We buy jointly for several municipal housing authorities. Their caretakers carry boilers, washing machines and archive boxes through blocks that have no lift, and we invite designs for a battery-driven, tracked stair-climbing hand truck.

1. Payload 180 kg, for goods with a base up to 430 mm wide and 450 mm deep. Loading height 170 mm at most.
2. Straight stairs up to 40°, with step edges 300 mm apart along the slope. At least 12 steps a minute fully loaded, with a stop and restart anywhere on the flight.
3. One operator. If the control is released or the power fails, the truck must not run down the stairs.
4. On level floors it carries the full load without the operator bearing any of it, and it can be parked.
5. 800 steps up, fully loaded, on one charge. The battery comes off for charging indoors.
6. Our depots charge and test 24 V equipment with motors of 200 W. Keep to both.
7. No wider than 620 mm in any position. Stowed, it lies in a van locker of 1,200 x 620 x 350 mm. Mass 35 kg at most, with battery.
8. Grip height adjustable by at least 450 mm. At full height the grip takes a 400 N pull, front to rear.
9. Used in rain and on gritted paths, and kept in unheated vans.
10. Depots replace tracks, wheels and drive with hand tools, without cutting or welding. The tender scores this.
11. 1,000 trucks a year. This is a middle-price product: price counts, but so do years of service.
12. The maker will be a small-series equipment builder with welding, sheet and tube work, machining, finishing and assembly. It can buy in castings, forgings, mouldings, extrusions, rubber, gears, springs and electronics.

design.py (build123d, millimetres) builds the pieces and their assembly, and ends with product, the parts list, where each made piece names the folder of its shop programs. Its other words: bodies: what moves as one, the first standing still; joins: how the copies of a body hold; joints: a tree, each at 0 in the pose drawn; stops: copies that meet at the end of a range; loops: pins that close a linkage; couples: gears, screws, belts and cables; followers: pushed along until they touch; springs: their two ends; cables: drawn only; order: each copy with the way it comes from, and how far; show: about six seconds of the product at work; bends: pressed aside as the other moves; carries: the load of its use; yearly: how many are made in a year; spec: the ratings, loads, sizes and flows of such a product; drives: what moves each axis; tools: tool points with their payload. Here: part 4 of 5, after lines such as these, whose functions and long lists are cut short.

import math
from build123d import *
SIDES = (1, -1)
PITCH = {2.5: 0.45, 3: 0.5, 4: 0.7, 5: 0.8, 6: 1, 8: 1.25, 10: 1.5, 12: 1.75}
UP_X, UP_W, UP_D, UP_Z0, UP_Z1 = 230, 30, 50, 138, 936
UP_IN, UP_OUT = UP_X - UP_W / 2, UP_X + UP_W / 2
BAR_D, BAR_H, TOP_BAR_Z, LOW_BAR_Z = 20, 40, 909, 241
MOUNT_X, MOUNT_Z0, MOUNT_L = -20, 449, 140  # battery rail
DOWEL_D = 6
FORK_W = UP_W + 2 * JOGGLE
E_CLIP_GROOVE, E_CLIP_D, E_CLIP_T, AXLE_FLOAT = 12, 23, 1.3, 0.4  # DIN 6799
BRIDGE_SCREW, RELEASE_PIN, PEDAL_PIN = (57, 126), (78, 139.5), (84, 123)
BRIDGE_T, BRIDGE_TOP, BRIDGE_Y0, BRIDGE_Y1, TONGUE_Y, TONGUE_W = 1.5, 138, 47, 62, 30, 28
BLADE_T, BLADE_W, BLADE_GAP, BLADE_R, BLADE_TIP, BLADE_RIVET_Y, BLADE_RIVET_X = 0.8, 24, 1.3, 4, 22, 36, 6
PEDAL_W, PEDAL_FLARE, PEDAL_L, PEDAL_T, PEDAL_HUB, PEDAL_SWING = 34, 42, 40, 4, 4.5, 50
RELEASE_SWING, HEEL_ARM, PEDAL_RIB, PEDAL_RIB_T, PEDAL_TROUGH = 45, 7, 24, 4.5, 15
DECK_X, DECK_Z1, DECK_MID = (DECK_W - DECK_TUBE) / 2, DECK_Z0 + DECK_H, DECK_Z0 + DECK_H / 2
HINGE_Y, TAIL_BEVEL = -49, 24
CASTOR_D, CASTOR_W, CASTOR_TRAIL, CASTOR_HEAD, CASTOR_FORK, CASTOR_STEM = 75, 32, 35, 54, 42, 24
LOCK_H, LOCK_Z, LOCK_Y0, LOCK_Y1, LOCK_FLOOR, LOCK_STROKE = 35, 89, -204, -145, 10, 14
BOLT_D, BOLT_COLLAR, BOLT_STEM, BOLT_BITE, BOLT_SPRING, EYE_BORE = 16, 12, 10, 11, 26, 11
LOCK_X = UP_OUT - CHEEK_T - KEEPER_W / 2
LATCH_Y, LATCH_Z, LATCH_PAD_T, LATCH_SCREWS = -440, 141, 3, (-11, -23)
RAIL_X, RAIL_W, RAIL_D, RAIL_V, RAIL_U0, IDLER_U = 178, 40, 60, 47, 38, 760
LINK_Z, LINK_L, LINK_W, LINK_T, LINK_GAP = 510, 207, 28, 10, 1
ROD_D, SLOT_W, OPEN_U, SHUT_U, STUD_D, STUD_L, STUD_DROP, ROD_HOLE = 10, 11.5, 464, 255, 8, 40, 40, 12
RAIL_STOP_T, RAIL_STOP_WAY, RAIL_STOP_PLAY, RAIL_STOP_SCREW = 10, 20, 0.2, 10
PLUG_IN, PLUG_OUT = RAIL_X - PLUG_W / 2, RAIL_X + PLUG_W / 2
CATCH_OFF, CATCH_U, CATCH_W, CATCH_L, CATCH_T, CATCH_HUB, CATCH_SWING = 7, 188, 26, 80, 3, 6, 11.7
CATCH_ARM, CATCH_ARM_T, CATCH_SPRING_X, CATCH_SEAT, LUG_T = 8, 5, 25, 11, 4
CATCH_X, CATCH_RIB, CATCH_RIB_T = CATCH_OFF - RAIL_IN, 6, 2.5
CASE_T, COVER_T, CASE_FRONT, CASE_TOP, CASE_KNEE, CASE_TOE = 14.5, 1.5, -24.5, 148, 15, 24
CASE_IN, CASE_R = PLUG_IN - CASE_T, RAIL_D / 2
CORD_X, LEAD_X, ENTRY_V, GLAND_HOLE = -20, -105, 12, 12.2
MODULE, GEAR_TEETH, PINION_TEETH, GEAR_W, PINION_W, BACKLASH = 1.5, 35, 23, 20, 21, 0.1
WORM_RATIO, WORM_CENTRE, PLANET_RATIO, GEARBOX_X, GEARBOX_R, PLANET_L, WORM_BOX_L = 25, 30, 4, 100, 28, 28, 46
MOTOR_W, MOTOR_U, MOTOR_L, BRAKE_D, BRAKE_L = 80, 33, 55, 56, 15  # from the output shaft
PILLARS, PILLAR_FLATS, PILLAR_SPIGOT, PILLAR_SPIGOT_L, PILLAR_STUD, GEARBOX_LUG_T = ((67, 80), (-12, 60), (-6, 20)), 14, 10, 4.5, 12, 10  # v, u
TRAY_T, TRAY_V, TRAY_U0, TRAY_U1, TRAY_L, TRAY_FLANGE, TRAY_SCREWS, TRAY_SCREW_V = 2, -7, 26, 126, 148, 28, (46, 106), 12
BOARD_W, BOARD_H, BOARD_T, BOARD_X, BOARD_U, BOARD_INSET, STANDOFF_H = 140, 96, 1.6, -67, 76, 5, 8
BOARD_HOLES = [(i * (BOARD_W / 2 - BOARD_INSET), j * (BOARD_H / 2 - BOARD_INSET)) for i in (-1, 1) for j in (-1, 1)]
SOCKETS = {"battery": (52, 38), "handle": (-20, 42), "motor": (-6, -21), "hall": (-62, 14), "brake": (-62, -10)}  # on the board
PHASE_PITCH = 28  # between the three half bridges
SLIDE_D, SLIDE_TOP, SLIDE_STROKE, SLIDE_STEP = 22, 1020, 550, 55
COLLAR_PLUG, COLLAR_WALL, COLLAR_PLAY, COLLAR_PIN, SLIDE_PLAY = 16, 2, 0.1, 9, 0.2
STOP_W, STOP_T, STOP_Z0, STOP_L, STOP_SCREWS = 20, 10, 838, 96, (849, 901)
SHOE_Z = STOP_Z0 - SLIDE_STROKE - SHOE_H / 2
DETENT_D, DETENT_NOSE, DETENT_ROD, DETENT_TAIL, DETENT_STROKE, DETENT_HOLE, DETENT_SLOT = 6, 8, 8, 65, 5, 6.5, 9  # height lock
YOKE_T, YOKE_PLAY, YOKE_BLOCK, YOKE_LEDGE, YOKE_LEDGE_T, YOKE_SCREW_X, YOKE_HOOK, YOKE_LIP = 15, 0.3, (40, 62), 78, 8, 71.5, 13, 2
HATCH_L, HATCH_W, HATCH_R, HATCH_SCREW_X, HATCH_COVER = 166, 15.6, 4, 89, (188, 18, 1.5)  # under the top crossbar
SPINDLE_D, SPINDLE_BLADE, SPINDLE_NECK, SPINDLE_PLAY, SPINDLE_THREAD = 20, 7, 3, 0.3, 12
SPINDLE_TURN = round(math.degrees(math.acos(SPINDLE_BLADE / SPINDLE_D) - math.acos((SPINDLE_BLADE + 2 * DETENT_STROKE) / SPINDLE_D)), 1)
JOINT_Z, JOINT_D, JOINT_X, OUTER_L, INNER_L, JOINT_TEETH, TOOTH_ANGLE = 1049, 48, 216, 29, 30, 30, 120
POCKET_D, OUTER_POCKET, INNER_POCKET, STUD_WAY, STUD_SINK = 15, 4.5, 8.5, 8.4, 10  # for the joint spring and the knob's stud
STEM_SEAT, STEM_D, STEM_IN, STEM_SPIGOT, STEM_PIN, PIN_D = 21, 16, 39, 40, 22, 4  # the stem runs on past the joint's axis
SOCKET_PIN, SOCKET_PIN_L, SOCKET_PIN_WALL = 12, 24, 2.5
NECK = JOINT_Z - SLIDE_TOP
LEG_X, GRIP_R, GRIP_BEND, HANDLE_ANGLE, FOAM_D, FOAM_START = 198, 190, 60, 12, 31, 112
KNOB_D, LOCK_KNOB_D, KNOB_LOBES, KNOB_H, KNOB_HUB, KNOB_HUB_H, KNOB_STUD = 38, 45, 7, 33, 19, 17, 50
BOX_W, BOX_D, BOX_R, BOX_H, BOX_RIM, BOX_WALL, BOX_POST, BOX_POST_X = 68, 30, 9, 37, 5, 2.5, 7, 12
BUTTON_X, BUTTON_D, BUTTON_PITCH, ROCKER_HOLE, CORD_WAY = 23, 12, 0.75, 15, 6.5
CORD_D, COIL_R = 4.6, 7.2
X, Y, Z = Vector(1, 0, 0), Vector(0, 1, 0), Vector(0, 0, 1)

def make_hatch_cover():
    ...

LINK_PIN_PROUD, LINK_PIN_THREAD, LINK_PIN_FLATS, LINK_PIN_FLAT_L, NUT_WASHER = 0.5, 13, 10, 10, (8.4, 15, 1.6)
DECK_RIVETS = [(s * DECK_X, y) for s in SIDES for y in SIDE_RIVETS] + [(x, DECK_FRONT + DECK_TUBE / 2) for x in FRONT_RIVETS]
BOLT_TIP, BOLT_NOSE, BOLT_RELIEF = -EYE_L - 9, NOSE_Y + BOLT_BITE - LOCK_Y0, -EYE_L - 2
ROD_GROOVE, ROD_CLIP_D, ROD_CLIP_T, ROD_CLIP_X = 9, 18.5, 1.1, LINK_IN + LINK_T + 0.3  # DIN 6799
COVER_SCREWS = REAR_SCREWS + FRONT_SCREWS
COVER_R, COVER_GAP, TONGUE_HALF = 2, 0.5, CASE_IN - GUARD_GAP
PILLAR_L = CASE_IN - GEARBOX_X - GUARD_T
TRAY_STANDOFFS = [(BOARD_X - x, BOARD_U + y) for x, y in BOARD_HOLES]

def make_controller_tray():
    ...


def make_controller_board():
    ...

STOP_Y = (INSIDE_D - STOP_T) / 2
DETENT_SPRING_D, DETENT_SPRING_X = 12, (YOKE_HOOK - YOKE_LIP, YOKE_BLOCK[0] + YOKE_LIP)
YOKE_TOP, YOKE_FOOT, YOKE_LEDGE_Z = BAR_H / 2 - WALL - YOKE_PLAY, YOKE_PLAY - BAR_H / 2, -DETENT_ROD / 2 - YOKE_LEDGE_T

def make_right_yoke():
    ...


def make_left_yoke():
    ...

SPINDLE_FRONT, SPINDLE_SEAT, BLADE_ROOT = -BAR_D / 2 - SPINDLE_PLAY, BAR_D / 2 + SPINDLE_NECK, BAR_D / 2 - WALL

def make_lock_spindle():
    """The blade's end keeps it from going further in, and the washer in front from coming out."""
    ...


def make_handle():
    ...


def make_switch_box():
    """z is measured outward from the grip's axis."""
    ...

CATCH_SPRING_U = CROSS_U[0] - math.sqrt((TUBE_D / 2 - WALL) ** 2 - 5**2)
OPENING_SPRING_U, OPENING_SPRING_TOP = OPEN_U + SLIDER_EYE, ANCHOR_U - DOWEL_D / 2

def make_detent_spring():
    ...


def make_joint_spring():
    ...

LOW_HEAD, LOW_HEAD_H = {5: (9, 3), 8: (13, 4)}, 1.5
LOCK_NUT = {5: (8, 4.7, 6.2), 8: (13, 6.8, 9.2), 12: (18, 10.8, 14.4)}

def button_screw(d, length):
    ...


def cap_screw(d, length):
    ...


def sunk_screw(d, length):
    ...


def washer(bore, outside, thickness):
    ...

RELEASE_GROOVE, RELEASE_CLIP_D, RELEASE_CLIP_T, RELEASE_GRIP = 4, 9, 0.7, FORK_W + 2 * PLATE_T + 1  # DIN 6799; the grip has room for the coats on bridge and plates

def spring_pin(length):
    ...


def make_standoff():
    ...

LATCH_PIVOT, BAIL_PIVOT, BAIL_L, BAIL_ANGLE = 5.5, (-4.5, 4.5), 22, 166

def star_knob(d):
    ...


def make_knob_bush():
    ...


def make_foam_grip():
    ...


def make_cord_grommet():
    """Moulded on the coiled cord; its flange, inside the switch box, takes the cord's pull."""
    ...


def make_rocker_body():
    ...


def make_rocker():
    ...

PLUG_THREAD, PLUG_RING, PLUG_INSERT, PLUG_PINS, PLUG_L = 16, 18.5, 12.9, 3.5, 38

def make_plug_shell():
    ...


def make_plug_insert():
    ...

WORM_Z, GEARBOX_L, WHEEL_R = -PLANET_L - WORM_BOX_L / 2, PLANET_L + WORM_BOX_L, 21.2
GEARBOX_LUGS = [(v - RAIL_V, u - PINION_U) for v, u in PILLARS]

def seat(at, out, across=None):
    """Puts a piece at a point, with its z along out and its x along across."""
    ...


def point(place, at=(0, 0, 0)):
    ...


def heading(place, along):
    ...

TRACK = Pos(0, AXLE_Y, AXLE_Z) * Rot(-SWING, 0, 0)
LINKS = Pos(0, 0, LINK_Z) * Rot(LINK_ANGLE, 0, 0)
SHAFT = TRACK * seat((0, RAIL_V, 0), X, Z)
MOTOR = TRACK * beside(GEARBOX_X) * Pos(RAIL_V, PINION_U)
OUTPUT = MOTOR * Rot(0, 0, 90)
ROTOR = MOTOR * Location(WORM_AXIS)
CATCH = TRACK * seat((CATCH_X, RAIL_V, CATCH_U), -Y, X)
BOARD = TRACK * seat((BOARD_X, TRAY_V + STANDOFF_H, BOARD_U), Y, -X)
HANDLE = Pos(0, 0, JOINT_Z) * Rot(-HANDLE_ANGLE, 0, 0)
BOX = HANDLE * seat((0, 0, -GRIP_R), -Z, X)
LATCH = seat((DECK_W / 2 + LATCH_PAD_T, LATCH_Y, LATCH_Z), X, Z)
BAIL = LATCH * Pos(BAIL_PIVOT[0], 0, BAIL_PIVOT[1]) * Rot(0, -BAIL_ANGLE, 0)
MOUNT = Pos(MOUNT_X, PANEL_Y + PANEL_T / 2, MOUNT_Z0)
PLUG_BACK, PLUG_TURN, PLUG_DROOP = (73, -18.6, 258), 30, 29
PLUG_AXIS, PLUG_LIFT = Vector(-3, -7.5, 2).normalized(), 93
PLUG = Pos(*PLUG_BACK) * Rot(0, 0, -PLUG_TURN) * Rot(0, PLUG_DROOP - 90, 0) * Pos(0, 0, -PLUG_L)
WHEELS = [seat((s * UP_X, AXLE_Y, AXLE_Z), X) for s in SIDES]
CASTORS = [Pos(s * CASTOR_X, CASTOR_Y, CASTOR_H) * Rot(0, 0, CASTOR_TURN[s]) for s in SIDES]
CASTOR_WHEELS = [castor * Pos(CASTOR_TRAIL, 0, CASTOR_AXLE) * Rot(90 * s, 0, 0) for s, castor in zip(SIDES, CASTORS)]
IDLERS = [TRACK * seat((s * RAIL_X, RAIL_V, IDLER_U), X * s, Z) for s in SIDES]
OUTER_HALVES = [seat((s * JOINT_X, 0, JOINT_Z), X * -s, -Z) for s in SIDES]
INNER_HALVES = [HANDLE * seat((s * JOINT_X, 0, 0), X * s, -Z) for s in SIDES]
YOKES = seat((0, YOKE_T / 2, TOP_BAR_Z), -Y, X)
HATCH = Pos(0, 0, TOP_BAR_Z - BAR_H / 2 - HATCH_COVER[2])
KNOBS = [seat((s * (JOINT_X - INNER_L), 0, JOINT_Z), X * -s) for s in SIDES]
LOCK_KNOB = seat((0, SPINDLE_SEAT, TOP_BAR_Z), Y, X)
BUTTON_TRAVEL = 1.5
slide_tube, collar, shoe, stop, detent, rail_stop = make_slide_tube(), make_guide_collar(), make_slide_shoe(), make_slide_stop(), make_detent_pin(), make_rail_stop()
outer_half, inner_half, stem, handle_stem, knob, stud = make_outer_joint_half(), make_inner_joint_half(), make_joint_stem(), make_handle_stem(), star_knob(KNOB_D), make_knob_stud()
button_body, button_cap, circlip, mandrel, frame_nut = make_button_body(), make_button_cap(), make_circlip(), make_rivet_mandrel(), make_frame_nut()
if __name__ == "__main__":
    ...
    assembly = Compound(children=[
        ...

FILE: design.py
        *[MOTOR * seat((x, y, -GEARBOX_LUG_T), -Z) * cap_screw(6, 20) for x, y in GEARBOX_LUGS],  # Motor screw
        TRACK * make_controller_tray(),  # Controller tray-1
        *[TRACK * seat((TRAY_T - CASE_IN, TRAY_SCREW_V, u), X) * button_screw(5, 10) for u in TRAY_SCREWS],  # Tray screw
        *[TRACK * seat((x, TRAY_V, u), Y) * make_standoff() for x, u in TRAY_STANDOFFS],  # Standoff
        BOARD * make_controller_board(),  # Controller board-1
        *[BOARD * Pos(x, y, BOARD_T) * button_screw(3, 6) for x, y in BOARD_HOLES],  # Board screw
        PLUG * make_plug_shell(),  # Plug shell-1
        PLUG * make_plug_insert(),  # Plug insert-1
        *[Pos(s * UP_X, 0, 0) * Rot(0, 0, 90 - 90 * s) * slide_tube for s in SIDES],  # Slide tube
        *[Pos(s * UP_X, 0, UP_Z1) * collar for s in SIDES],  # Guide collar
        *[Pos(s * UP_X, 0, SHOE_Z) * shoe for s in SIDES],  # Slide shoe
        *[seat((s * UP_X, 0, SHOE_Z), Y) * spring_pin(40) for s in SIDES],  # Shoe pin
        *[Pos(s * UP_X, STOP_Y, STOP_Z0) * stop for s in SIDES],  # Slide stop
        *[seat((s * UP_X, STOP_Y, UP_Z1 - COLLAR_PIN), X) * spring_pin(24) for s in SIDES],  # Collar pin
        *[seat((s * UP_X, UP_D / 2, z), Y) * sunk_screw(4, 12) for s in SIDES for z in STOP_SCREWS],  # Stop screw
        *[seat((s * UP_IN, 0, TOP_BAR_Z), X * s, Z) * detent for s in SIDES],  # Detent pin
        YOKES * make_right_yoke(),  # Right yoke-1
        YOKES * make_left_yoke(),  # Left yoke-1
        *[seat((s * YOKE_SCREW_X, 0, TOP_BAR_Z + YOKE_LEDGE_Z), -Z) * button_screw(4, 16) for s in SIDES],  # Yoke screw
        seat((DETENT_SPRING_X[0], 0, TOP_BAR_Z), X) * make_detent_spring(),  # Detent spring-1
        HATCH * make_hatch_cover(),  # Hatch cover-1
        *[HATCH * seat((s * HATCH_SCREW_X, 0, 0), -Z) * button_screw(3, 5) for s in SIDES],  # Hatch screw
        seat((0, 0, TOP_BAR_Z), Y, X) * make_lock_spindle(),  # Lock spindle-1

        seat((0, SPINDLE_FRONT, TOP_BAR_Z), -Y) * washer(4.3, 12, 1),  # Spindle washer-1
        seat((0, SPINDLE_FRONT - 1, TOP_BAR_Z), -Y) * button_screw(4, 6),  # Spindle screw-1
        LOCK_KNOB * star_knob(LOCK_KNOB_D),  # Lock knob-1
        LOCK_KNOB * make_knob_bush(),  # Lock knob bush-1
        *[place * outer_half for place in OUTER_HALVES],  # Outer joint half
        *[place * inner_half for place in INNER_HALVES],  # Inner joint half
        *[seat((s * UP_X, 0, JOINT_Z), -Z, X) * stem for s in SIDES],  # Joint stem
        *[HANDLE * seat((s * LEG_X, 0, 0), -Z, X) * handle_stem for s in SIDES],  # Handle stem
        *[place * Pos(-SOCKET_PIN, 0, SOCKET_PIN_WALL + SOCKET_PIN_L / 2 - length) * spring_pin(SOCKET_PIN_L) for places, length in ((OUTER_HALVES, OUTER_L), (INNER_HALVES, INNER_L)) for place in places],  # Socket pin
        *[base * seat((s * x, 0, -NECK - STEM_PIN), Y) * spring_pin(SLIDE_D) for base, x in ((Pos(0, 0, JOINT_Z), UP_X), (HANDLE, LEG_X)) for s in SIDES],  # Stem pin
        *[seat((s * (JOINT_X - INNER_POCKET), 0, JOINT_Z), X * s) * make_joint_spring() for s in SIDES],  # Joint spring
        *[place * knob for place in KNOBS],  # Joint knob
        *[place * stud for place in KNOBS],  # Joint knob stud
        HANDLE * make_handle(),  # Handle-1
        HANDLE * make_foam_grip(),  # Foam grip-1
        BOX * make_cord_grommet(),  # Cord grommet-1
        BOX * make_switch_box(),  # Switch box-1
        *[BOX * seat((s * BOX_POST_X, 0, -SLIDE_D / 2), -Z) * button_screw(4, 30) for s in SIDES],  # Box screw
        *[BOX * Pos(s * BUTTON_X, 0, BOX_H) * button_body for s in SIDES],  # Push button
        BOX * Pos(BUTTON_X, 0, BOX_H) * button_cap,  # Down button cap-1
        BOX * Pos(-BUTTON_X, 0, BOX_H) * button_cap,  # Up button cap-1
        BOX * Pos(0, 0, BOX_H) * make_rocker_body(),  # Power switch-1
        BOX * Pos(0, 0, BOX_H) * make_rocker(),  # Power rocker-1
    ])


# The product

GREY, RED, BLACK = "#b9bcc0 paint", "#c4262c paint", "black paint"
ALUMINIUM, EXTRUSION, SHEET, STEEL, FREE_STEEL = "aluminium 6061-T6", "aluminium 6063-T6", "aluminium 5052-H32", "mild steel S235", "free-cutting steel 11SMnPb30"
GEAR_MOTOR = "brushless gear motor 24 V 200 W, 0.76 N m at 2500 rpm, 1.2 N m peak, 7600 rpm unloaded, with Hall sensors, thermistor, 24 V 8 W spring brake and gearbox 100:1 for 60 N m (self-locking worm 25:1, planetary 4:1)"
SHAFT_BEARING = "ball bearing 6303-2RS, 17 x 47 x 14"
END_BEARING = "flanged ball bearing F6902-2RS, 15 x 28 x 7, flange 30.5 x 1.5"
CASTOR, WHEEL = "swivel castor 75 x 32 with M12 stem, 100 kg", "wheel 125 x 32 with ball bearings and thread guards, 15 bore, 150 kg"
TOGGLE, SWITCH, BUTTON = "toggle latch 45 with wire bail", "round rocker switch for a 15 hole, 24 V 3 A", "push button for an M12 x 0.75 hole, make contact, 24 V 1 A"
STUD_KNOB, BUSH_KNOB, ROUND_PLUG = "star knob 38 with stud M8 x 50", "star knob 45 with bush M8", "round plug 16 mm with coupling ring M16 x 1, 3 poles with silver-plated 2.5 power contacts, 20 A"
BLIND_RIVET = "blind rivet 4 x 8, dome, aluminium, grip 3 to 5"
FOLD, LOOSEN, HANDLE_SWING, HANDLE_WORK, ROCKER_SWING = 90.1, 720, 360, 204, 20


def thread(male, d, start, end, pitch=None):
    return {"male": male, "d": d, "pitch": pitch or PITCH[d], "from": list(start), "to": list(end)}


def tapped(*lists):
    return [thread(False, h["d"], h["at"], Vector(h["at"]) + Vector(h["along"]) * h["thread"], h.get("pitch")) for holes in lists for h in holes if h["thread"]]


def made(name, material, finish, **more):
    return name, {"folder": name.lower().replace(" ", "_"), "material": material, "finish": finish, **more}


def standard(name, bought, **more):
    return name, {"bought": bought, **more}


def unit(name, bought, material, finish, grams, **more):
    return name, {"bought": bought, "material": material, "finish": finish, "grams": grams, **more}


def each(name, *numbers):
    return [f"{name}-{n}" for n in numbers]


def count(name, last):
    return each(name, *range(1, last + 1))


def one(*names):
    return [f"{name}-1" for name in names]


def both(*names):
    return [copy for name in names for copy in count(name, 2)]


def put(copies, way=None, travel=None, **more):
    return {"put": [copies] if isinstance(copies, str) else copies, **({"from": [round(c, 5) for c in way], "travel": travel} if way else {}), **more}


def group(name, *steps):
    return {"group": name, "steps": list(steps)}


def from_sides(name, travel, per_side=1, way=1):
    """One step on the right and one on the left, each from outside (way 1) or from the middle (way -1)."""
    return [put(each(name, *range(k * per_side + 1, (k + 1) * per_side + 1)), X * s * way, travel) for k, s in enumerate(SIDES)]


def hinge(name, on, at, axis, span=None, **more):
    return {"name": name, "type": "hinge", "on": on, "moves": name, "at": list(at), "axis": list(axis), **({"range": span} if span else {}), **more}


def slide(name, on, at, axis, span, **more):
    return {**hinge(name, on, at, axis, span, **more), "type": "slide"}


def spring(copy, fixed, start, moving, end):
    return {"copy": copy, "from": [fixed, list(start)], "to": [moving, list(end)]}


PAIRS = list(zip(SIDES, (1, 2), ("right", "left")))
ALONG, BEHIND = Vector(heading(TRACK, Z)), Vector(heading(TRACK, Y))  # the ways of u and v
LEGS, ACROSS_LEGS = Vector(heading(HANDLE, Z)), Vector(heading(HANDLE, Y))

PIECES = dict([
    *[made(name, ALUMINIUM, GREY) for name in ("Right upright", "Left upright", "Top crossbar", "Lower crossbar", "Inner upright", "Right platform side", "Left platform side", "Platform front", "Platform joist")],
    *[made(name, SHEET, GREY) for name in ("Centre plate", "Deck", "Castor pad", "Latch pad", "Hatch cover")],
    *[made(name, ALUMINIUM, GREY) for name in ("Keeper block", "Lock housing", "Outer tension block", "Inner tension block")],
    *[made(name, "structural steel S355", GREY) for name in ("Right outer plate", "Left outer plate", "Right inner plate", "Left inner plate", "Keeper cheek")],
    made("Brake bridge", STEEL, GREY),
    *[made(name, ALUMINIUM, RED) for name in ("Right rail", "Left rail", "Cross tube", "Sliding tube", "Link", "Catch lug", "Lock bar", "Lock bar eye", "Rail plug", "Foot plate", "Right housing plate", "Left housing plate")],
    *[made(name, SHEET, RED) for name in ("Front cover", "Rear cover")],
    made("Catch", "aluminium A356", RED),
    made("Battery rail", EXTRUSION, "aluminium"),
    *[made(name, ALUMINIUM, "aluminium") for name in ("Rail stop", "Slide stop", "Outer joint half", "Inner joint half", "Switch box")],
    *[made(name, ALUMINIUM, "black anodised aluminium") for name in ("Idler", "Drive pulley")],
    made("Controller tray", SHEET, "aluminium"),
    made("Gear guard", SHEET, "aluminium"),
    made("Controller board", "FR4", "green plastic"),
    *[made(name, STEEL, "zinc steel") for name in ("Hinge sleeve", "Block sleeve")],
    made("Shaft spacer", FREE_STEEL, "blackened steel"),
    *[made(name, FREE_STEEL, "zinc steel") for name in ("Frame sleeve", "Idler axle", "Idler sleeve", "Detent pin", "Joint stem", "Handle stem")],
    made("Motor pillar", FREE_STEEL, "zinc steel", threads=[thread(True, 8, (0, 0, PILLAR_L + 2), (0, 0, PILLAR_L + PILLAR_STUD))]),
    made("Lock spindle", FREE_STEEL, "zinc steel", threads=[thread(True, 8, (0, 0, SPINDLE_SEAT + 2.5), (0, 0, SPINDLE_SEAT + SPINDLE_THREAD))]),
    made("Link pin", "steel C45", "zinc steel", threads=[thread(True, 8, (0, 0, -2), (0, 0, -LINK_PIN_THREAD))]),
    made("Lock bolt", "steel C45", "zinc steel", threads=[thread(True, 8, (0, 0, BOLT_TIP), (0, 0, BOLT_RELIEF))]),
    *[made(name, "steel C45", "zinc steel") for name in ("Wheel axle", "Slider rod")],
    made("Drive shaft", "steel C45", "blackened steel"),
    *[made(name, "alloy steel 42CrMo4", "blackened steel") for name in ("Shaft gear", "Pinion")],  # packed with tacky open-gear grease, NLGI 2 with MoS2
    made("Pivot bush", "phosphor bronze", "bronze"),
    made("Slide tube", "alloy steel 42CrMo4", BLACK),
    made("Handle", ALUMINIUM, BLACK),
    made("Slide strip", "HDPE", "black plastic"),
    *[made(name, "acetal (POM)", "black plastic") for name in ("Slider block", "Slide shoe", "Guide collar", "Right yoke", "Left yoke")],
    made("Brake pedal", "PA6-GF30", "#d2302a plastic"),
    made("Release pedal", "PA6-GF30", "#55575c plastic"),
    made("Brake blade", "stainless spring steel 301", "stainless steel", flexible=True),
    *[made(name, "spring steel", "steel") for name in ("Lock spring", "Detent spring", "Joint spring", "Catch spring", "Opening spring")],
    # Each screw without a lock nut, the dome nuts, the pillars, the buffers and the lock knob are set in medium threadlocker.
    *[standard(name, "ISO7380 " + size, finish="zinc steel") for name, size in (
        ("Battery rail screw", "M5x12"), ("Inner keeper screw", "M4x10"), ("Frame bolt", "M8x45"), ("Rest screw", "M5x30"), ("Foot screw", "M6x20"), ("Hook screw", "M2.5x5"), ("Axle screw", "M10x16"), ("Latch screw", "M3x8"),
        ("Catch screw", "M5x45"), ("Link screw", "M8x12"), ("Rail bolt", "M6x60"), ("Bridge screw", "M4x6"), ("Yoke screw", "M4x16"), ("Hatch screw", "M3x5"), ("Cover screw", "M4x6"), ("Tray screw", "M5x10"),
        ("Board screw", "M3x6"), ("Spindle screw", "M4x6"), ("Box screw", "M4x30"))],
    standard("Keeper screw", "ISO7380 M4x12", finish="brass"),
    standard("Cheek screw", "ISO7380 M4x5", finish="brass"),  # it only keeps the cheek flat on the plate
    standard("Block bolt", "ISO4762 M6x50", finish="blackened steel"),
    standard("Tension screw", "ISO4762 M4x30", finish="blackened steel"),
    standard("Housing bolt", "ISO4762 M6x45"),
    standard("Strip screw", "ISO10642 M2.5x8"),
    standard("Stop screw", "ISO10642 M4x12", finish="zinc steel"),
    standard("Rail stop screw", "ISO10642 M4x10"),
    standard("Motor screw", "ISO4762 M6x20"),
    *[unit(name, f"extra low head socket screw M{d} x {length}, head {LOW_HEAD[d][0]} x {LOW_HEAD_H}", "steel", "zinc steel", grams, threads=[thread(True, d, (0, 0, 0), (0, 0, -length))])
      for name, d, length, grams in (("Foot plate bolt", 8, 20, 8), ("Foot plate screw", 5, 16, 2.7))],
    unit("Frame nut", "nylon-insert flange nut DIN 6926 M8", "steel", "zinc steel", 7, threads=[thread(False, 8, (0, 0, 0), (0, 0, LOCK_NUT[8][2]))]),
    standard("Link nut", "ISO7040 M8"),
    standard("Catch nut", "ISO7040 M5"),
    standard("Battery rail nut", "ISO7040 M5"),
    standard("Castor nut", "ISO7040 M12"),
    standard("Dome nut", "DIN1587 M8"),
    standard("Blade rivet", f"RIVET 3x{BRIDGE_T + BLADE_T:g}"),
    standard("Bridge nut", "CLINCH M4"),
    standard("Pedal pin", f"RIVET 4x{FORK_W:g}"),
    unit("Release pin", "round head pin 5 x 46 with a groove for DIN 6799 4", "steel", "zinc steel", 7.9),
    standard("Release clip", f"DIN6799 {RELEASE_GROOVE}"),
    standard("Rod clip", f"DIN6799 {ROD_GROOVE}"),
    *[standard(name, f"ISO2338 {DOWEL_D}x{length}") for name, length in (("Keeper dowel", 35), ("Rail dowel", 55), ("Anchor pin", RAIL_D))],
    standard("Latch buffer", "FOOT 8x3", finish="#b9bcc0 plastic"),
    standard("Axle clip", f"DIN6799 {E_CLIP_GROOVE}"),
    standard("Cable gland", "GLAND M12", finish="black plastic"),
    standard("Gland nut", "ISO4035 M12x1.5"),
    standard("Standoff", "STANDOFF M3x8"),
    *[standard(f"{name} {race} ring", "BEARING " + size) for name, size in (("Idler", "6902"), ("Pinion", "6202")) for race in ("inner", "outer")],  # all with contact seals
    unit("Shaft inner ring", SHAFT_BEARING, "steel", "steel", 30),
    unit("Shaft outer ring", SHAFT_BEARING, "steel", "steel", 85),
    unit("End inner ring", END_BEARING, "steel", "steel", 6),
    unit("End outer ring", END_BEARING, "steel", "steel", 13),
    unit("Deck rivet", BLIND_RIVET, "aluminium AlMg3.5", "aluminium", 0.33, set=True),
    unit("Rivet mandrel", BLIND_RIVET, "mild steel", "zinc steel", 0.37),
    *[unit(name, "parallel key DIN6885 A 5 x 5 x 32, steel C45", "steel", "steel", 6.1) for name in ("Pulley key", "Pinion key")],
    unit("Gear key", "parallel key DIN6885 A 6 x 6 x 32, steel C45", "steel", "steel", 8.7),
    *[unit(name, "shaft circlip DIN 471 15 x 1, groove 14.3 x 1.1", "spring steel", "blackened steel", 0.7, flexible=True) for name in ("Shaft circlip", "Pinion circlip")],
    unit("End shim", "shim ring 15 x 21 x 0.5, steel, DIN 988", "steel", "steel", 0.7),
    unit("Gear shim", "shim ring 17 x 24 x 1.5, steel, DIN 988", "steel", "steel", 2.7),
    unit("Link nut washer", "small washer ISO 7092 M8, 8.4 x 15 x 1.6", "steel", "zinc steel", 1.5),
    unit("Housing gasket", "self-adhesive closed-cell EPDM foam sealing strip 5 x 3, 500 long", "foam", "black rubber", 1.2),
    *[unit(f"{name} seam strip", f"self-adhesive closed-cell EPDM foam sealing strip 8 x 2, {2 * half:g} long", "foam", "black rubber", 0.8) for name, half in (("Top", PLUG_IN), ("Toe", TONGUE_HALF))],
    unit("Pulley shim", "shim ring 15 x 21 x 2, steel, DIN 988", "steel", "steel", 2.7),
    unit("Spindle washer", "large washer DIN 9021 M4, 4.3 x 12 x 1", "steel", "zinc steel", 0.8),
    unit("Link washer", "nylon washer 12.2 x 24 x 0.5", "PA6", "black plastic", 0.2),
    unit("Rest buffer", "rubber buffer 12 x 10 with a steel bush M5", "rubber", "black rubber", 2, threads=[thread(False, 5, (0, 0, 0), (0, 0, 5.5))]),
    unit("Rail buffer", "rubber buffer 15 x 15 with a steel stud M4 x 10, 57 N/mm", "rubber", "black rubber", 5, threads=[thread(True, 4, (0, 0, 0), (0, 0, -RAIL_STOP_T))]),
    unit("Shoe pin", "slotted spring pin ISO 8752 4 x 40, heavy duty", "spring steel", "blackened steel", 2.5),
    unit("Stem pin", "slotted spring pin ISO 8752 4 x 22, heavy duty", "spring steel", "blackened steel", 1.4),
    *[unit(name, "slotted spring pin ISO 8752 4 x 24, heavy duty", "spring steel", "blackened steel", 1.5) for name in ("Collar pin", "Socket pin")],
    unit("Catch stud", "grooved pin ISO 8740 8 x 40", "steel", "zinc steel", 15.7),  # its three grooves aren't drawn
    unit("Cord grommet", "rubber sleeve grommet 4.6 x 6.5 x 28 with flange, moulded on the coiled cord", "rubber", "black rubber", 0.6),
    unit("Rubber foot", "rubber foot 30 x 28 for an M6 screw", "rubber", "black rubber", 17),
    unit("Foam grip", "foam grip sleeve 22 x 31", "foam", "black rubber", 25),
    unit("Track belt", "endless rubber track belt HTD 1744-8M, 35 wide, with ribbed back, and teeth and guide groove faced with PTFE-treated nylon fabric", "rubber", "black rubber", 430),
    unit("Wheel hub", WHEEL, "steel", "#a9a9ad plastic", 110),
    unit("Wheel centre", WHEEL, "PP", "#a9a9ad plastic", 90),
    unit("Wheel tread", WHEEL, "TPU", "#d9d9d3 plastic", 170),
    unit("Castor head", CASTOR, "steel", BLACK, 90, threads=[thread(True, 12, (0, 0, 0), (0, 0, CASTOR_STEM))]),
    unit("Castor fork", CASTOR, "steel", BLACK, 150),
    unit("Castor axle", CASTOR, "steel", "zinc steel", 30),
    unit("Castor wheel", CASTOR, "PA6", "black plastic", 120),
    unit("Latch base", TOGGLE, "steel", "nickel", 7, threads=[thread(False, 3, (x, 0, 0), (x, 0, 2.5)) for x in LATCH_SCREWS]),
    unit("Latch lever", TOGGLE, "steel", "nickel", 6),
    unit("Latch bail", TOGGLE, "steel", "nickel", 1.5),
    unit("Latch hook", "catch plate for toggle latch 45", "steel", "nickel", 3),
    unit("Joint knob", STUD_KNOB, "PA6", "#e8322a plastic", 16),
    unit("Joint knob stud", STUD_KNOB, "steel", "zinc steel", 30, threads=[thread(True, 8, (0, 0, 0), (0, 0, -KNOB_STUD))]),
    unit("Lock knob", BUSH_KNOB, "PA6", "#e8322a plastic", 16),
    unit("Lock knob bush", BUSH_KNOB, "brass", "brass", 9, threads=[thread(False, 8, (0, 0, 0), (0, 0, 14))]),
    unit("Push button", BUTTON, "zinc", "nickel", 9, threads=[thread(True, BUTTON_D, (0, 0, 0), (0, 0, -10), BUTTON_PITCH)]),
    unit("Up button cap", BUTTON, "ABS", "#1f8f4a plastic", 1),
    unit("Down button cap", BUTTON, "ABS", "#f0c419 plastic", 1),
    unit("Power switch", SWITCH, "PA6", "black plastic", 4),
    unit("Power rocker", SWITCH, "PA6", "#d2302a plastic", 1),
    unit("Plug shell", ROUND_PLUG, "zinc", "nickel", 16, threads=[thread(False, PLUG_THREAD, (0, 0, 3), (0, 0, 9), 1)]),
    unit("Plug insert", ROUND_PLUG, "bakelite", "black plastic", 6),
    unit("Battery", "lithium battery pack 24 V 13 Ah for a slide rail, with protection board, thermistor, fuse, key lock and a 3-pole socket M16 x 1 for 20 A", "ABS", "black plastic", 2000),
    unit("Gearbox case", GEAR_MOTOR, "aluminium", "aluminium", 600),
    unit("Planet carrier", GEAR_MOTOR, "steel", "steel", 260),
    unit("Worm wheel", GEAR_MOTOR, "steel", "steel", 230),
    unit("Motor stator", GEAR_MOTOR, "steel", BLACK, 1100),
    unit("Motor rotor", GEAR_MOTOR, "steel", "steel", 420),
    unit("Motor brake", GEAR_MOTOR, "steel", "zinc steel", 230),
])

BODIES = {
    "frame": one("Right upright"),
    "tracks": [*one("Right rail", "Left rail", "Catch screw", "Catch nut", "Catch spring", "Right housing plate", "Left housing plate", "Front cover", "Rear cover", "Pinion outer ring"),
               *one("Gearbox case", "Motor stator", "Motor brake", "Gear guard", "Controller tray", "Controller board", "Top seam strip", "Toe seam strip"),
               *both("Cross tube", "Catch lug", "Opening spring", "Anchor pin", "Rail stop", "Rail plug", "Idler axle", "Outer tension block", "Inner tension block", "Block bolt", "Block sleeve", "Track belt", "Foot plate", "Pivot bush"),
               *both("Foot plate bolt", "Foot plate screw", "Housing bolt", "Cable gland", "Gland nut", "Shaft outer ring", "End outer ring", "Tray screw", "Housing gasket", "Idler sleeve"),
               *[copy for name in ("Slide strip", "Idler inner ring", "Tension screw", "Rail bolt", "Rail dowel", "Rail buffer", "Standoff", "Board screw") for copy in count(name, 4)],
               *count("Strip screw", 16), *count("Cover screw", 2 * len(COVER_SCREWS)), *count("Rail stop screw", 8), *count("Motor pillar", 3), *count("Motor screw", 3)],
    "track drive": [*one("Drive shaft", "Shaft gear", "Gear key", "Gear shim"), *both("Shaft inner ring", "Shaft spacer", "Drive pulley", "Pulley key", "Pulley shim", "End inner ring", "End shim", "Shaft circlip")],
    "pinion": one("Pinion", "Pinion key", "Pinion circlip", "Pinion inner ring", "Planet carrier"),
    "worm wheel": one("Worm wheel"),
    "rotor": one("Motor rotor"),
    "links": [*both("Link"), "Sliding tube-1"],
    "slider": [*one("Slider rod", "Catch stud"), *both("Slider block", "Rod clip")],
    "catch": one("Catch"),
    "platform": [*one("Right platform side", "Left platform side", "Platform front", "Deck", "Latch pad", "Latch base"), *count("Platform joist", 3), *count("Deck rivet", 9), *count("Rivet mandrel", 9),
                 *both("Castor pad", "Castor head", "Castor nut", "Latch screw", "Lock housing", "Lock spring")],
    "platform lock": [*both("Lock bolt", "Lock bar eye", "Dome nut"), "Lock bar-1"],
    "latch lever": one("Latch lever"),
    "latch bail": one("Latch bail"),
    "handle slide": both("Slide tube", "Slide shoe", "Shoe pin", "Outer joint half", "Joint stem", "Socket pin", "Stem pin", "Joint spring"),
    "height knob": one("Lock spindle", "Spindle washer", "Spindle screw", "Lock knob", "Lock knob bush"),
    "handle": [*one("Handle", "Foam grip", "Cord grommet", "Switch box", "Power switch"), *both("Inner joint half", "Handle stem", "Box screw", "Push button"), *each("Socket pin", 3, 4), *each("Stem pin", 3, 4)],
    "up button": one("Up button cap"),
    "down button": one("Down button cap"),
    "power switch": one("Power rocker"),
    "battery": one("Battery"),
    "plug": one("Plug shell", "Plug insert"),
}
for s, n, side in PAIRS:
    BODIES |= {
        f"{side} idler": [f"Idler-{n}", *each("Idler outer ring", 2 * n - 1, 2 * n)],
        f"{side} wheel": [f"Wheel centre-{n}", f"Wheel tread-{n}"],
        f"{side} brake": [f"Brake pedal-{n}"],
        f"{side} release": [f"Release pedal-{n}"],
        f"{side} castor": [f"Castor fork-{n}", f"Castor axle-{n}"],
        f"{side} castor wheel": [f"Castor wheel-{n}"],
        f"{side} detent": [f"Detent pin-{n}", f"{side.title()} yoke-1", f"Yoke screw-{n}"],
        f"{side} knob": [f"Joint knob-{n}", f"Joint knob stud-{n}"],
    }

STEMS = both("Joint stem", "Handle stem")
JOINS = [
    *[[bar, post, "weld"] for bar in one("Top crossbar", "Lower crossbar") for post in (*one("Right upright", "Left upright"), *both("Inner upright"))],
    *[["Centre plate-1", post, "weld"] for post in both("Inner upright")],  # stitched from the front only, away from the link pins
    *[[tube, rail_copy, "weld"] for tube in both("Cross tube") for rail_copy in one("Right rail", "Left rail")],
    *[[copy, "Left rail-1", "weld"] for copy in both("Catch lug")],
    *[[copy, "Sliding tube-1", "weld"] for copy in both("Link")],
    *[[copy, "Lock bar-1", "weld"] for copy in both("Lock bar eye")],
    *[[copy, "Platform front-1", "weld"] for copy in both("Castor pad")],
    *[[copy, "Slider rod-1", "snap"] for copy in both("Rod clip")],
    *[[copy, "Controller tray-1", "press"] for copy in count("Standoff", 4)],
    *[[stem_copy, half, "glue"] for stem_copy, half in zip(STEMS, both("Outer joint half", "Inner joint half"))],  # retaining compound, against rocking
    *[[f"{name}-{n}", stem_copy, "press"] for name in ("Stem pin", "Socket pin") for n, stem_copy in enumerate(STEMS, 1)],
    *[[f"Rivet mandrel-{n}", f"Deck rivet-{n}", "crimp"] for n in range(1, len(DECK_RIVETS) + 1)],  # the set body closes on the broken stem
    ["Catch stud-1", "Slider block-2", "press"],
    ["Pinion outer ring-1", "Right housing plate-1", "press"],
    ["Pinion inner ring-1", "Planet carrier-1", "glue"],  # demountable retaining compound, so that no force goes through the gearbox
    ["Pinion circlip-1", "Planet carrier-1", "snap"],
    *[[copy, "Drive shaft-1", "snap"] for copy in both("Shaft circlip")],
    *[[copy, "Front cover-1", "glue"] for copy in one("Top seam strip", "Toe seam strip")],
    ["Latch buffer-1", "Right upright-1", "glue"],
    ["Foam grip-1", "Handle-1", "glue"],
    ["Cord grommet-1", "Handle-1", "press"],
    ["Power switch-1", "Switch box-1", "snap"],
]
for s, n, side in PAIRS:
    JOINS += [
        *[[copy, f"{side.title()} platform side-1", "weld"] for copy in ("Platform front-1", *count("Platform joist", 3), f"Castor pad-{n}", f"Lock housing-{n}")],
        *[[copy, f"{side.title()} upright-1", "press"] for copy in each("Frame sleeve", 2 * n - 1, 2 * n)],
        *[[copy, f"Brake bridge-{n}", "press"] for copy in each("Bridge nut", 2 * n - 1, 2 * n)],
        *[[copy, f"Rail plug-{n}", "press"] for copy in each("Rail dowel", 2 * n - 1, 2 * n)],
        [f"Rail plug-{n}", f"{side.title()} rail-1", "weld"],  # TIG through the root gap, along both edges of each pad
        [f"Housing gasket-{n}", f"{side.title()} housing plate-1", "glue"],
        [f"Keeper dowel-{n}", f"Keeper block-{n}", "press"],
        [f"Release clip-{n}", f"Release pin-{n}", "snap"],
        [f"Collar pin-{n}", f"Slide stop-{n}", "press"],
        [f"Axle clip-{n}", f"Wheel axle-{n}", "snap"],
        *[[copy, f"Idler-{n}", "press"] for copy in each("Idler outer ring", 2 * n - 1, 2 * n)],
        *[[copy, f"Foot plate-{n}", "press"] for copy in (f"Pivot bush-{n}", f"End outer ring-{n}")],
        [f"Shaft outer ring-{n}", f"{side.title()} housing plate-1", "press"],
        [f"Shoe pin-{n}", f"Slide tube-{n}", "press"],
    ]

JOINTS = [
    hinge("track drive", "tracks", point(SHAFT), X),
    hinge("tracks", "frame", point(TRACK), X),
    hinge("links", "frame", point(LINKS), X),
    # Open, the springs and the stairs press the blocks on their buffers, and the slots' ends lie 6 further; folded, the catch holds the stud.
    slide("slider", "tracks", point(TRACK, (0, RAIL_V, OPEN_U)), ALONG, [SHUT_U - OPEN_U, 0], after={"catch": CATCH_SWING}, holds_by=["Slider block-1", "Rail buffer-1"]),
    hinge("catch", "tracks", point(CATCH), BEHIND, [0, CATCH_SWING]),
    hinge("pinion", "tracks", point(OUTPUT), X),
    hinge("worm wheel", "tracks", point(OUTPUT), X),
    hinge("rotor", "tracks", point(ROTOR), ALONG),
    # Down, the bolts lock it; folded, the toggle latch holds it. The hanging plug is moved out of its way.
    hinge("platform", "frame", (0, HINGE_Y, DECK_MID), -X, [0, FOLD], after={"platform lock": LOCK_STROKE, "plug": PLUG_LIFT}, holds_by=["Lock bolt-1", "Keeper block-1"]),
    slide("platform lock", "platform", (0, LOCK_Y0, LOCK_Z), -Y, [0, LOCK_STROKE]),
    hinge("latch lever", "platform", point(LATCH, (0, 0, LATCH_PIVOT)), heading(LATCH, Y), [0, 120], holds_by="hand"),
    hinge("latch bail", "latch lever", point(BAIL), heading(LATCH, Y), slack=True),
    # It holds at every 55, where both pins drop into slots, and not between
    slide("handle slide", "frame", (0, 0, SLIDE_TOP), Z, [0, SLIDE_STROKE], after={"height knob": SPINDLE_TURN}, holds_by=["Detent pin-1", "Slide tube-1"]),
    hinge("height knob", "frame", (0, 0, TOP_BAR_Z), -Y, [-SPINDLE_TURN, SPINDLE_TURN]),
    # It sets at every 12 degrees, and only its cord ends the turn. With the slide in it also swings, but only from the top crossbar forward and over to the tracks
    hinge("handle", "handle slide", (0, 0, JOINT_Z), -X, [0, HANDLE_SWING], after={"handle slide": SLIDE_STROKE, "right knob": LOOSEN, "left knob": LOOSEN}, holds_by=["Inner joint half-1", "Outer joint half-1"]),
    slide("up button", "handle", point(BOX, (-BUTTON_X, 0, BOX_H)), LEGS, [0, BUTTON_TRAVEL]),
    slide("down button", "handle", point(BOX, (BUTTON_X, 0, BOX_H)), LEGS, [0, BUTTON_TRAVEL]),
    hinge("power switch", "handle", point(BOX, (0, 0, BOX_H)), -X, [0, ROCKER_SWING], holds_by=["Power rocker-1", "Power switch-1"]),
    # The pack's key lock shoots a pin into the rail's lowest hole. Lifted off the rail, the pack leaves rearward and not on up
    slide("battery", "frame", point(MOUNT), Z, [0, MOUNT_L - 1], comes_out=True),
    hinge("plug", "frame", PLUG_BACK, PLUG_AXIS, [0, PLUG_LIFT], slack=True),
]
STOPS = [
    {"joint": "catch", "at": CATCH_SWING, "between": ["Catch-1", "Cross tube-1"]},
    {"joint": "battery", "at": 0, "between": ["Battery-1", "Battery rail-1"]},
    {"joint": "slider", "at": 0, "between": ["Slider block-1", "Rail buffer-1"]},
    {"joint": "slider", "at": SHUT_U - OPEN_U, "between": ["Catch stud-1", "Left rail-1"]},
    {"joint": "catch", "at": 0, "between": ["Catch-1", "Left rail-1"]},
    {"joint": "platform", "at": 0, "between": ["Right platform side-1", "Keeper block-1"]},
    {"joint": "platform", "at": FOLD, "between": ["Deck rivet-1", "Right upright-1"]},
    {"joint": "platform lock", "at": 0, "between": ["Lock bar eye-1", "Lock housing-1"]},
    {"joint": "platform lock", "at": LOCK_STROKE, "between": ["Lock bolt-1", "Lock housing-1"]},
    {"joint": "handle slide", "at": 0, "between": ["Slide tube-1", "Frame sleeve-2"]},
    {"joint": "handle slide", "at": SLIDE_STROKE, "between": ["Slide shoe-1", "Slide stop-1"]},
    *[{"joint": "height knob", "at": s * SPINDLE_TURN, "between": ["Lock spindle-1", "Right yoke-1"]} for s in SIDES],  # the yokes meet, and the blade can spread them no further
    *[{"joint": f"{name.lower()} button", "at": BUTTON_TRAVEL, "between": [f"{name} button cap-1", f"Push button-{n}"]} for name, n in (("Down", 1), ("Up", 2))],
]
COUPLES = [
    {"follows": "pinion", "drive": "track drive", "ratio": -GEAR_TEETH / PINION_TEETH, "between": ["Pinion-1", "Shaft gear-1"]},
    {"follows": "worm wheel", "drive": "pinion", "ratio": PLANET_RATIO, "between": ["Worm wheel-1", "Planet carrier-1"], "unit": True},
    {"follows": "rotor", "drive": "worm wheel", "ratio": WORM_RATIO, "between": ["Motor rotor-1", "Worm wheel-1"], "unit": True},
]
SPRING_SEATS = [
    spring("Catch spring-1", "tracks", point(TRACK, (CATCH_X + CATCH_SPRING_X, RAIL_V, CATCH_SPRING_U)), "catch", point(CATCH, (CATCH_SPRING_X, CATCH_ARM, 0))),
    spring("Detent spring-1", "left detent", (DETENT_SPRING_X[0], 0, TOP_BAR_Z), "right detent", (DETENT_SPRING_X[1], 0, TOP_BAR_Z)),
]
FOLLOWERS, BENDS = [], [["Latch buffer-1", "Deck-1"]]

for s, n, side in PAIRS:
    JOINTS += [
        hinge(f"{side} idler", "tracks", point(IDLERS[n - 1]), X),
        hinge(f"{side} wheel", "frame", point(WHEELS[n - 1]), X),
        hinge(f"{side} brake", "frame", (s * UP_X, *PEDAL_PIN), -X, [0, PEDAL_SWING], holds_by=[f"Brake pedal-{n}", f"Brake blade-{n}"]),
        hinge(f"{side} release", "frame", (s * UP_X, *RELEASE_PIN), X, [0, RELEASE_SWING]),
        hinge(f"{side} castor", "platform", point(CASTORS[n - 1]), Z),
        hinge(f"{side} castor wheel", f"{side} castor", point(CASTOR_WHEELS[n - 1]), heading(CASTOR_WHEELS[n - 1], Z)),
        slide(f"{side} detent", "frame", (s * UP_IN, 0, TOP_BAR_Z), X * -s, [0, DETENT_STROKE]),
        # Two turns free the teeth; turned on, the knob comes right out
        {**hinge(f"{side} knob", "handle slide", point(KNOBS[n - 1]), X * -s, [0, LOOSEN]), "type": "screw", "pitch": PITCH[8]},
    ]
    STOPS += [
        {"joint": f"{side} detent", "at": 0, "between": [f"Detent pin-{n}", f"{side.title()} upright-1"]},
        {"joint": f"{side} release", "at": RELEASE_SWING, "between": [f"Release pedal-{n}", f"Brake bridge-{n}"]},
    ]
    COUPLES.append({"follows": f"{side} idler", "drive": "track drive", "between": [f"Idler-{n}", f"Drive pulley-{n}"], "belt": f"Track belt-{n}"})
    FOLLOWERS += [
        {"joint": f"{side} release", "between": [f"Release pedal-{n}", f"Brake pedal-{n}"], "toward": -1},
        {"joint": f"{side} detent", "between": [f"{side.title()} yoke-1", "Lock spindle-1"], "toward": -1},
    ]
    BENDS += [[f"Brake blade-{n}", f"Brake pedal-{n}"], [f"Rest buffer-{n}", f"{side.title()} platform side-1"]]
    SPRING_SEATS += [
        spring(f"Lock spring-{n}", "platform", (s * LOCK_X, LOCK_Y0 + LOCK_FLOOR, LOCK_Z), "platform lock", (s * LOCK_X, LOCK_Y0 + LOCK_FLOOR + BOLT_SPRING, LOCK_Z)),
        spring(f"Joint spring-{n}", "handle slide", (s * (JOINT_X + OUTER_POCKET), 0, JOINT_Z), "handle", (s * (JOINT_X - INNER_POCKET), 0, JOINT_Z)),
        spring(f"Opening spring-{n}", "tracks", point(TRACK, (s * RAIL_X, RAIL_V, OPENING_SPRING_TOP)), "slider", point(TRACK, (s * RAIL_X, RAIL_V, OPENING_SPRING_U))),
    ]

# Cables


def run(body, place, *points):
    """A cable's points on one body."""
    return [(body, Vector(point(place, p))) for p in points]


def coiled(body, spine, pitches):
    """Points of a helix about a spline; pitches: the lead at its start and at its end."""
    path, points, s, k = Spline(*spine), [], 0, 0
    while s < path.length:
        t = s / path.length
        way = path % t
        across = way.cross(Y).normalized()
        points.append((body, path @ t + (across * math.cos(k * math.pi / 2) + way.cross(across) * math.sin(k * math.pi / 2)) * COIL_R))
        s, k = s + (pitches[0] + (pitches[1] - pitches[0]) * min(1, 1.6 * t)) / 4, k + 1
    return points


def cable(d, finish, *runs):
    points = [p for part in runs for p in part]
    ways = [(points[min(k + 1, len(points) - 1)][1] - points[max(k - 1, 0)][1]).normalized() for k in range(len(points))]
    return {"d": d, "finish": finish, "through": [[body, [round(c, 2) for c in p], [round(c, 3) for c in way]] for (body, p), way in zip(points, ways)]}


def bent(radius, *corners):
    """Points of a wire in the housing: straight runs with round bends."""
    path = Wire(FilletPolyline(*corners, radius=radius).edges())
    steps = math.ceil(2 * path.length / radius)
    return run("tracks", TRACK, *[path @ (k / steps) for k in range(steps + 1)])


def socket(name, v, shift=0):
    """A point in line with one of the board's connectors, as (x, v, u)."""
    x, y = SOCKETS[name]
    return BOARD_X - x - shift, v, BOARD_U + y


BOARD_V, MOTOR_SIDE = TRAY_V + STANDOFF_H + BOARD_T, GEARBOX_X + WORM_Z - MOTOR_W / 2
HERE = Location()
COIL_SPINE = [(-40, 25, 862), (-49, 29, 795), (-66, 41, 668), (-70, 32, 560), (-71, 25, 430), (-73, 24, 355), (-65, 27, 320), (-45, 34, 290), (-20, 41, 272), (2, 46, 262)]

# Supply: 24 V from the battery's plug, by 2 x 1.5 mm2, through the board's 15 A fuse and main transistors to the motor bridge: 10 A at full load, and the controller lets it take 15 A for two seconds.
# Switched 24 V, 0.5 A: from the fuse through the coiled cord and the power switch to the regulators and the brake. It turns the main transistors on,
# slowly, so that the bridge is dead while the truck is off, and its capacitors never charge through the plug's contacts as they meet.
# 12 V, 0.1 A: the gate drivers. 5 V, 0.1 A: the processor, the Hall sensors, the thermistors and the buttons.
# Motor: three half bridges, by three phase wires of 2.5 mm2: 20 A at half duty at full load, 30 A at most while it runs, and 40 A until it turns.
# Hall sensors and the winding's thermistor: four inputs, by a six-core lead. With the winding or the bridge hot, a flight can be finished but no climb begun.
# Brake: a low-side switch, by a two-core lead.
# Up and down buttons: two inputs, by the coiled cord; a double press steps through three speeds. Letting go of the button, or the power switch, stops the motor and drops the brake.
CABLES = [
    cable(CORD_D, "black rubber", run("handle", BOX, (0, 0, 13), (0, 0, -10), (0, 0, -30)), run("frame", HERE, (-4, -25, 915), (-14, -9, 934), (-24, 9, 934), (-33, 21, 915), (-36, 25, 880)),
          coiled("frame", COIL_SPINE, (10, 5.2)), run("tracks", TRACK, (CORD_X + 8, ENTRY_V - 8, CASE_TOP + 48), (CORD_X, ENTRY_V, CASE_TOP + 25)),
          bent(14, (CORD_X, ENTRY_V, CASE_TOP), (CORD_X, ENTRY_V, 128), (CORD_X, 42, 128), socket("handle", 42), socket("handle", BOARD_V + 9))),
    cable(6.5, "black rubber", run("plug", PLUG, (0, 0, 24), (0, 0, PLUG_L + 6)), run("frame", HERE, (50, -2, 283), (14, 30, 294), (-40, 62, 291), (-85, 72, 268)),
          run("tracks", TRACK, (LEAD_X, ENTRY_V, CASE_TOP + 25), (LEAD_X, ENTRY_V, CASE_TOP), (LEAD_X, ENTRY_V, CASE_TOP - 8))),
    *[cable(2.4, finish, bent(8, (LEAD_X + s * 1.3, ENTRY_V, CASE_TOP - 7), (LEAD_X + s * 1.3, ENTRY_V, 131), (LEAD_X + s * 1.3, 34, 131), socket("battery", 34, -s * 3.6), socket("battery", BOARD_V + 14, -s * 3.6)))
      for s, finish in ((1, "red plastic"), (-1, "black plastic"))],
    *[cable(3, finish, bent(10, socket("motor", BOARD_V + 6, k * PHASE_PITCH), socket("motor", 34 + 4 * k, k * PHASE_PITCH), (-15, 34 + 4 * k, 100), (MOTOR_SIDE, 34 + 4 * k, 100)))
      for k, finish in ((-1, "yellow plastic"), (0, "green plastic"), (1, "blue plastic"))],
    cable(4, "black rubber", bent(12, socket("hall", BOARD_V + 9), socket("hall", 25), (MOTOR_SIDE, 25, 90))),
    cable(3, "red plastic", bent(10, socket("brake", BOARD_V + 9), socket("brake", 46), (-8, 46, 139), (5, RAIL_V - WORM_CENTRE, 139), (MOTOR_SIDE + (MOTOR_W - BRAKE_D) / 2, RAIL_V - WORM_CENTRE, 139))),
    *[cable(1.2, "red plastic", run("handle", BOX, (s * BUTTON_X, y, BOX_H - 20), (s * BUTTON_X * 0.8, 2.6 * y, 14), (s * 8, 2.6 * y, 13.5), (s, y / 3, 13))) for s in SIDES for y in (-2.5, 2.5)],
    *[cable(1.2, "black plastic", run("handle", BOX, (0, y, BOX_H - 18), (0, y / 3, 13))) for y in (-3.5, 3.5)],
]

FRAME_STEPS = [
    put("Right upright-1"),
    put(one("Top crossbar", "Lower crossbar"), -X, 30),
    put(both("Inner upright"), -Y, 40),
    put("Left upright-1", -X, 30),
    put("Centre plate-1", -Y, 30),
    *[put(f"Detent pin-{n}", path=[[-s * 10, 0, 0], [0, 0, -10], [s * (10 - (UP_IN + DETENT_NOSE + DETENT_TAIL) / 2), 0, 0], [0, 0, -30]]) for s, n, side in PAIRS],
]
for s, n, side in PAIRS:
    FRAME_STEPS += [
        group(f"{side} slide", put(f"Slide tube-{n}"), put(f"Slide shoe-{n}", -Z, 100), put(f"Shoe pin-{n}", Y, 50)),
        put(f"@{side} slide", -Z, 900, aside={f"Detent pin-{n}": [-s * DETENT_STROKE, 0, 0]}),
        group(f"{side} guide", put(f"Guide collar-{n}"), put(f"Slide stop-{n}", -Z, 25), put(f"Collar pin-{n}", X, 30)),
        put(f"@{side} guide", Z, 200),
    ]
FRAME_STEPS += [
    *[put(copy, -Z, 45) for s, n, side in PAIRS for copy in (f"{side.title()} yoke-1", f"Yoke screw-{n}")],
    put("Lock spindle-1", Y, 40),
    put("Detent spring-1", -Z, 40),
    put("Hatch cover-1", -Z, 10),
    put(both("Hatch screw"), -Z, 15),
    put("Spindle washer-1", -Y, 10),
    put("Spindle screw-1", -Y, 15),
    put(one("Lock knob", "Lock knob bush"), Y, 25),
    put(count("Stop screw", 4), Y, 20),
    put("Latch hook-1", X, 20),
    put(both("Hook screw"), X, 15),
    put("Latch buffer-1", -Y, 10),
    *from_sides("Frame sleeve", 40, 2),
]
for s, n, side in PAIRS:  # each side plate goes on the sleeves' spigots with its pieces already fast on it
    FRAME_STEPS += [
        group(f"{side} outer side", put(f"{side.title()} outer plate-1"), put(f"Keeper cheek-{n}", X * -s, 20), put(f"Cheek screw-{n}", X * s, 15)),
        put(f"@{side} outer side", X * s, 20),
        put(each("Frame bolt", 3 * n - 2, 3 * n - 1), X * s, 55),
        group(f"{side} inner side", put(f"{side.title()} inner plate-1"),
              group(f"{side} keeper", put(f"Keeper block-{n}"), put(f"Keeper dowel-{n}", X * -s, 40), put(f"Rest buffer-{n}", Z, 15), put([f"Rest screw-{n}", f"Rubber foot-{n}"], -Z, 40), put(f"Foot screw-{n}", -Z, 40)),
              put(f"@{side} keeper", X * s, 20),
              put(each("Inner keeper screw", 2 * n - 1, 2 * n), X * -s, 20),
              group(f"{side} brake", put(f"Brake bridge-{n}"), put(f"Bridge nut-{2 * n - 1}", X * -s, 10), put(f"Bridge nut-{2 * n}", X * s, 10), put(f"Brake blade-{n}", -Z, 40),
                    put(each("Blade rivet", 2 * n - 1, 2 * n), Z, 10), put(f"Brake pedal-{n}", Y, 50), put(f"Pedal pin-{n}", X * s, 50)),
              put(f"@{side} brake", X * s, 20),
              put(f"Bridge screw-{2 * n}", X * -s, 15)),
        put(f"@{side} inner side", X * -s, 50),
        put(each("Frame nut", 3 * n - 2, 3 * n - 1), X * -s, 12),
        put([*each("Keeper screw", 2 * n - 1, 2 * n), f"Bridge screw-{2 * n - 1}"], X * s, 20),
        put(f"Release pedal-{n}", Z, 30),
        put(f"Release pin-{n}", X * s, 55),
        put(f"Release clip-{n}", Z, 15),
    ]

PLATFORM_STEPS = [
    put("Right platform side-1"),
    put(["Platform front-1", *count("Platform joist", 3)], -X, 40),
    put("Left platform side-1", -X, 40),
    put(both("Castor pad", "Lock housing"), -Z, 30),
    *[put([f"Castor {part}-{n}" for part in ("head", "fork", "axle", "wheel")], -Z, 40) for n in (1, 2)],
    put(both("Castor nut"), Z, 50),
    put("Latch pad-1", X, 20),
    put(one("Latch base", "Latch lever", "Latch bail"), X, 20),
    put(both("Latch screw"), -X, 40),
    put("Deck-1", Z, 20),
    *[put([f"Deck rivet-{n}", f"Rivet mandrel-{n}"], Z, 15) for n in range(1, 10)],
    put(both("Lock spring"), Y, 60),
    put(both("Lock bolt"), Y, 100),
    group("lock bar", put("Lock bar-1"), *from_sides("Lock bar eye", 15)),
    put("@lock bar", -Y, 45),
    put(both("Dome nut"), -Y, 20),
]

DRIVE_STEPS = [
    put("Right housing plate-1"),
    put(count("Motor pillar", 3), -X, 20),
    put(one("Pinion inner ring", "Pinion outer ring"), -X, 15),
    put(one("Shaft inner ring", "Shaft outer ring"), -X, 15),
    group("shaft", put("Drive shaft-1"), put("Gear key-1", ALONG, 10), put("Shaft gear-1", X, 110), put("Gear shim-1", X, 75)),
    put("@shaft", -X, 75),
    put("Gear guard-1", -X, 320),
    group("motor", put(one("Gearbox case", "Planet carrier", "Worm wheel", "Motor stator", "Motor rotor", "Motor brake")), put("Pinion key-1", ALONG, 10), put("Pinion-1", X, 60), put("Pinion circlip-1", X, 20)),
    put("@motor", -X, 65),
    put(count("Motor screw", 3), -X, 30),
    group("controller", put("Controller tray-1"), put(count("Standoff", 4), -BEHIND, 15), put("Left housing plate-1", -X, 20), put(both("Tray screw"), X, 15), put(each("Shaft inner ring", 2) + each("Shaft outer ring", 2), X, 15),
          put("Controller board-1", BEHIND, 30), put(count("Board screw", 4), BEHIND, 12)),
    put("@controller", -X, 80),
    put("Shaft spacer-1", X, 60),
    put("Shaft spacer-2", -X, 60),
    put(both("Pulley key"), ALONG, 10),
    *from_sides("Drive pulley", 55),
    *from_sides("Pulley shim", 20),
]

TRACK_STEPS = [
    put("Right rail-1"),
    put(both("Cross tube"), -X, 30),
    put("Left rail-1", -X, 30),
    put(both("Catch lug"), X, 20),
    put(both("Rail plug"), -ALONG, 85),
]
for s, n, side in PAIRS:
    TRACK_STEPS += [
        # The spring is hooked on the block at the bench; a wire hook draws its other end up, through the rail stop, for the pin.
        group(f"{side} slider", put(f"Slider block-{n}"), put(f"Opening spring-{n}", ALONG, 20)),
        put(f"@{side} slider", ALONG, 390),
        group(f"{side} buffers", put(f"Rail stop-{n}"), put(each("Rail buffer", 2 * n - 1, 2 * n), -ALONG, 15)),
        put(f"@{side} buffers", ALONG, 330),
        put(each("Rail stop screw", 2 * n - 1, 2 * n), BEHIND, 15),
        put(each("Rail stop screw", 2 * n + 3, 2 * n + 4), -BEHIND, 15),
        put(f"Anchor pin-{n}", BEHIND, 65),
    ]
TRACK_STEPS += [
    put("Catch stud-1", X, 45),
    group("link frame", put("Sliding tube-1"), *from_sides("Link", 20)),
    put("@link frame", -BEHIND, 60),
    put("Slider rod-1", -X, 400),
    put(both("Rod clip"), BEHIND, 40),
    put("Catch spring-1", ALONG, 50),
    put("Catch-1", ALONG, 50),
    put("Catch screw-1", -BEHIND, 50),
    put("Catch nut-1", BEHIND, 20),
    put(each("Slide strip", 1, 3), BEHIND, 20),
    put(each("Slide strip", 2, 4), -BEHIND, 20),
    put(each("Strip screw", *range(1, 5), *range(9, 13)), BEHIND, 15),
    put(each("Strip screw", *range(5, 9), *range(13, 17)), -BEHIND, 15),
    group("drive", *DRIVE_STEPS),
    put("@drive", -ALONG, 200),
    *from_sides("Rail dowel", 60, 2),
    *from_sides("Housing bolt", 55),
]
for s, n, side in PAIRS:
    TRACK_STEPS += [
        group(f"{side} idler wheel", put(f"Idler-{n}"), put([f"Idler inner ring-{2 * n}", f"Idler outer ring-{2 * n}"], X * -s, 15), put(f"Idler sleeve-{n}", X * s, 40),
              put([f"Idler inner ring-{2 * n - 1}", f"Idler outer ring-{2 * n - 1}"], X * s, 15)),
        put(f"@{side} idler wheel", ALONG, 80),
        put(f"Idler axle-{n}", X * s, 65),
        put(f"Track belt-{n}", in_place="threaded"),  # endless: it is walked on from the side while the idler is slack
        put(f"Block sleeve-{n}", X * s, 45),
        put(f"Inner tension block-{n}", X * -s, 20),
        put(f"Outer tension block-{n}", X * s, 20),
        put(f"Block bolt-{n}", X * s, 65),
        put(each("Tension screw", 2 * n - 1, 2 * n), ALONG, 40),
        group(f"{side} foot", put(f"Foot plate-{n}"), put(f"Pivot bush-{n}", X * s, 15), put([f"End inner ring-{n}", f"End outer ring-{n}"], X * s, 15)),
        put(f"@{side} foot", X * s, 25),
        put([*each("Rail bolt", 2 * n - 1, 2 * n), f"Foot plate bolt-{n}", f"Foot plate screw-{n}"], X * s, 65),
    ]
TRACK_STEPS += [
    *from_sides("End shim", 10),
    *from_sides("Shaft circlip", 10),
    put(both("Housing gasket"), in_place="wound"),
    group("front", put("Front cover-1"), put([*both("Cable gland"), "Top seam strip-1"], ALONG, 12), put([*both("Gland nut"), "Toe seam strip-1"], -ALONG, 12)),
    put("@front", -BEHIND, 130),
    put("Rear cover-1", BEHIND, 80),
    *[put(each("Cover screw", 2 * k + 1, 2 * k + 2), heading(TRACK, (0, out.X, out.Y)), 15) for k, (p, out) in enumerate(COVER_SCREWS)],
]

WHEEL_STEPS = []
for s, n, side in PAIRS:
    WHEEL_STEPS += [
        put([f"Wheel {part}-{n}" for part in ("hub", "centre", "tread")], -Z, 130),
        group(f"{side} axle", put(f"Wheel axle-{n}"), put(f"Axle screw-{n}", X * s, 20)),
        put(f"@{side} axle", X * s, 60),
        put(f"Axle clip-{n}", -Z, 30),
    ]

HANDLE_STEPS = [
    put("Handle-1"),
    put("Foam grip-1", along="Handle-1"),
    put("Cord grommet-1", -LEGS, 35),
    group("switches", put("Switch box-1"), *[put(parts, -LEGS, 30) for parts in (one("Push button", "Down button cap"), ["Push button-2", "Up button cap-1"], one("Power switch", "Power rocker"))]),
    put("@switches", -LEGS, 30),
    put(both("Box screw"), LEGS, 40),
]
for s, n, side in PAIRS:
    HANDLE_STEPS += [
        group(f"{side} inner half", put(f"Inner joint half-{n}"), put(f"Handle stem-{n}", -LEGS, 45), put(f"Socket pin-{n + 2}", X * s, 30)),
        put(f"@{side} inner half", LEGS, 50),
        put(f"Stem pin-{n + 2}", ACROSS_LEGS, 30),
        put(f"Joint spring-{n}", X * s, 20),
        group(f"{side} outer half", put(f"Outer joint half-{n}"), put(f"Joint stem-{n}", -Z, 45), put(f"Socket pin-{n}", X * -s, 30)),
        put(f"@{side} outer half", X * s, 20),
        put([f"Joint knob-{n}", f"Joint knob stud-{n}"], X * -s, 60),
    ]

product = {
    "name": "Tracked stair-climbing hand truck",
    "yearly": 1000,
    "spec": {"grams": 28000, "volts": 24, "watts": 200, "size": [522, None, 1074],
             "loads": [{"joint": "track drive", "newton_metres": 62}, {"on": "Handle-1", "newtons": 400, "way": list(Y), "at": point(BOX)}]},
    "pieces": PIECES,
    "bodies": BODIES,
    "joins": JOINS,
    "joints": JOINTS,
    "stops": STOPS,
    "loops": [{"between": ["links", "slider"], "at": point(LINKS, (0, LINK_L, 0)), "axis": list(X)}],
    "couples": COUPLES,
    "followers": FOLLOWERS,
    "bends": BENDS,
    "springs": SPRING_SEATS,
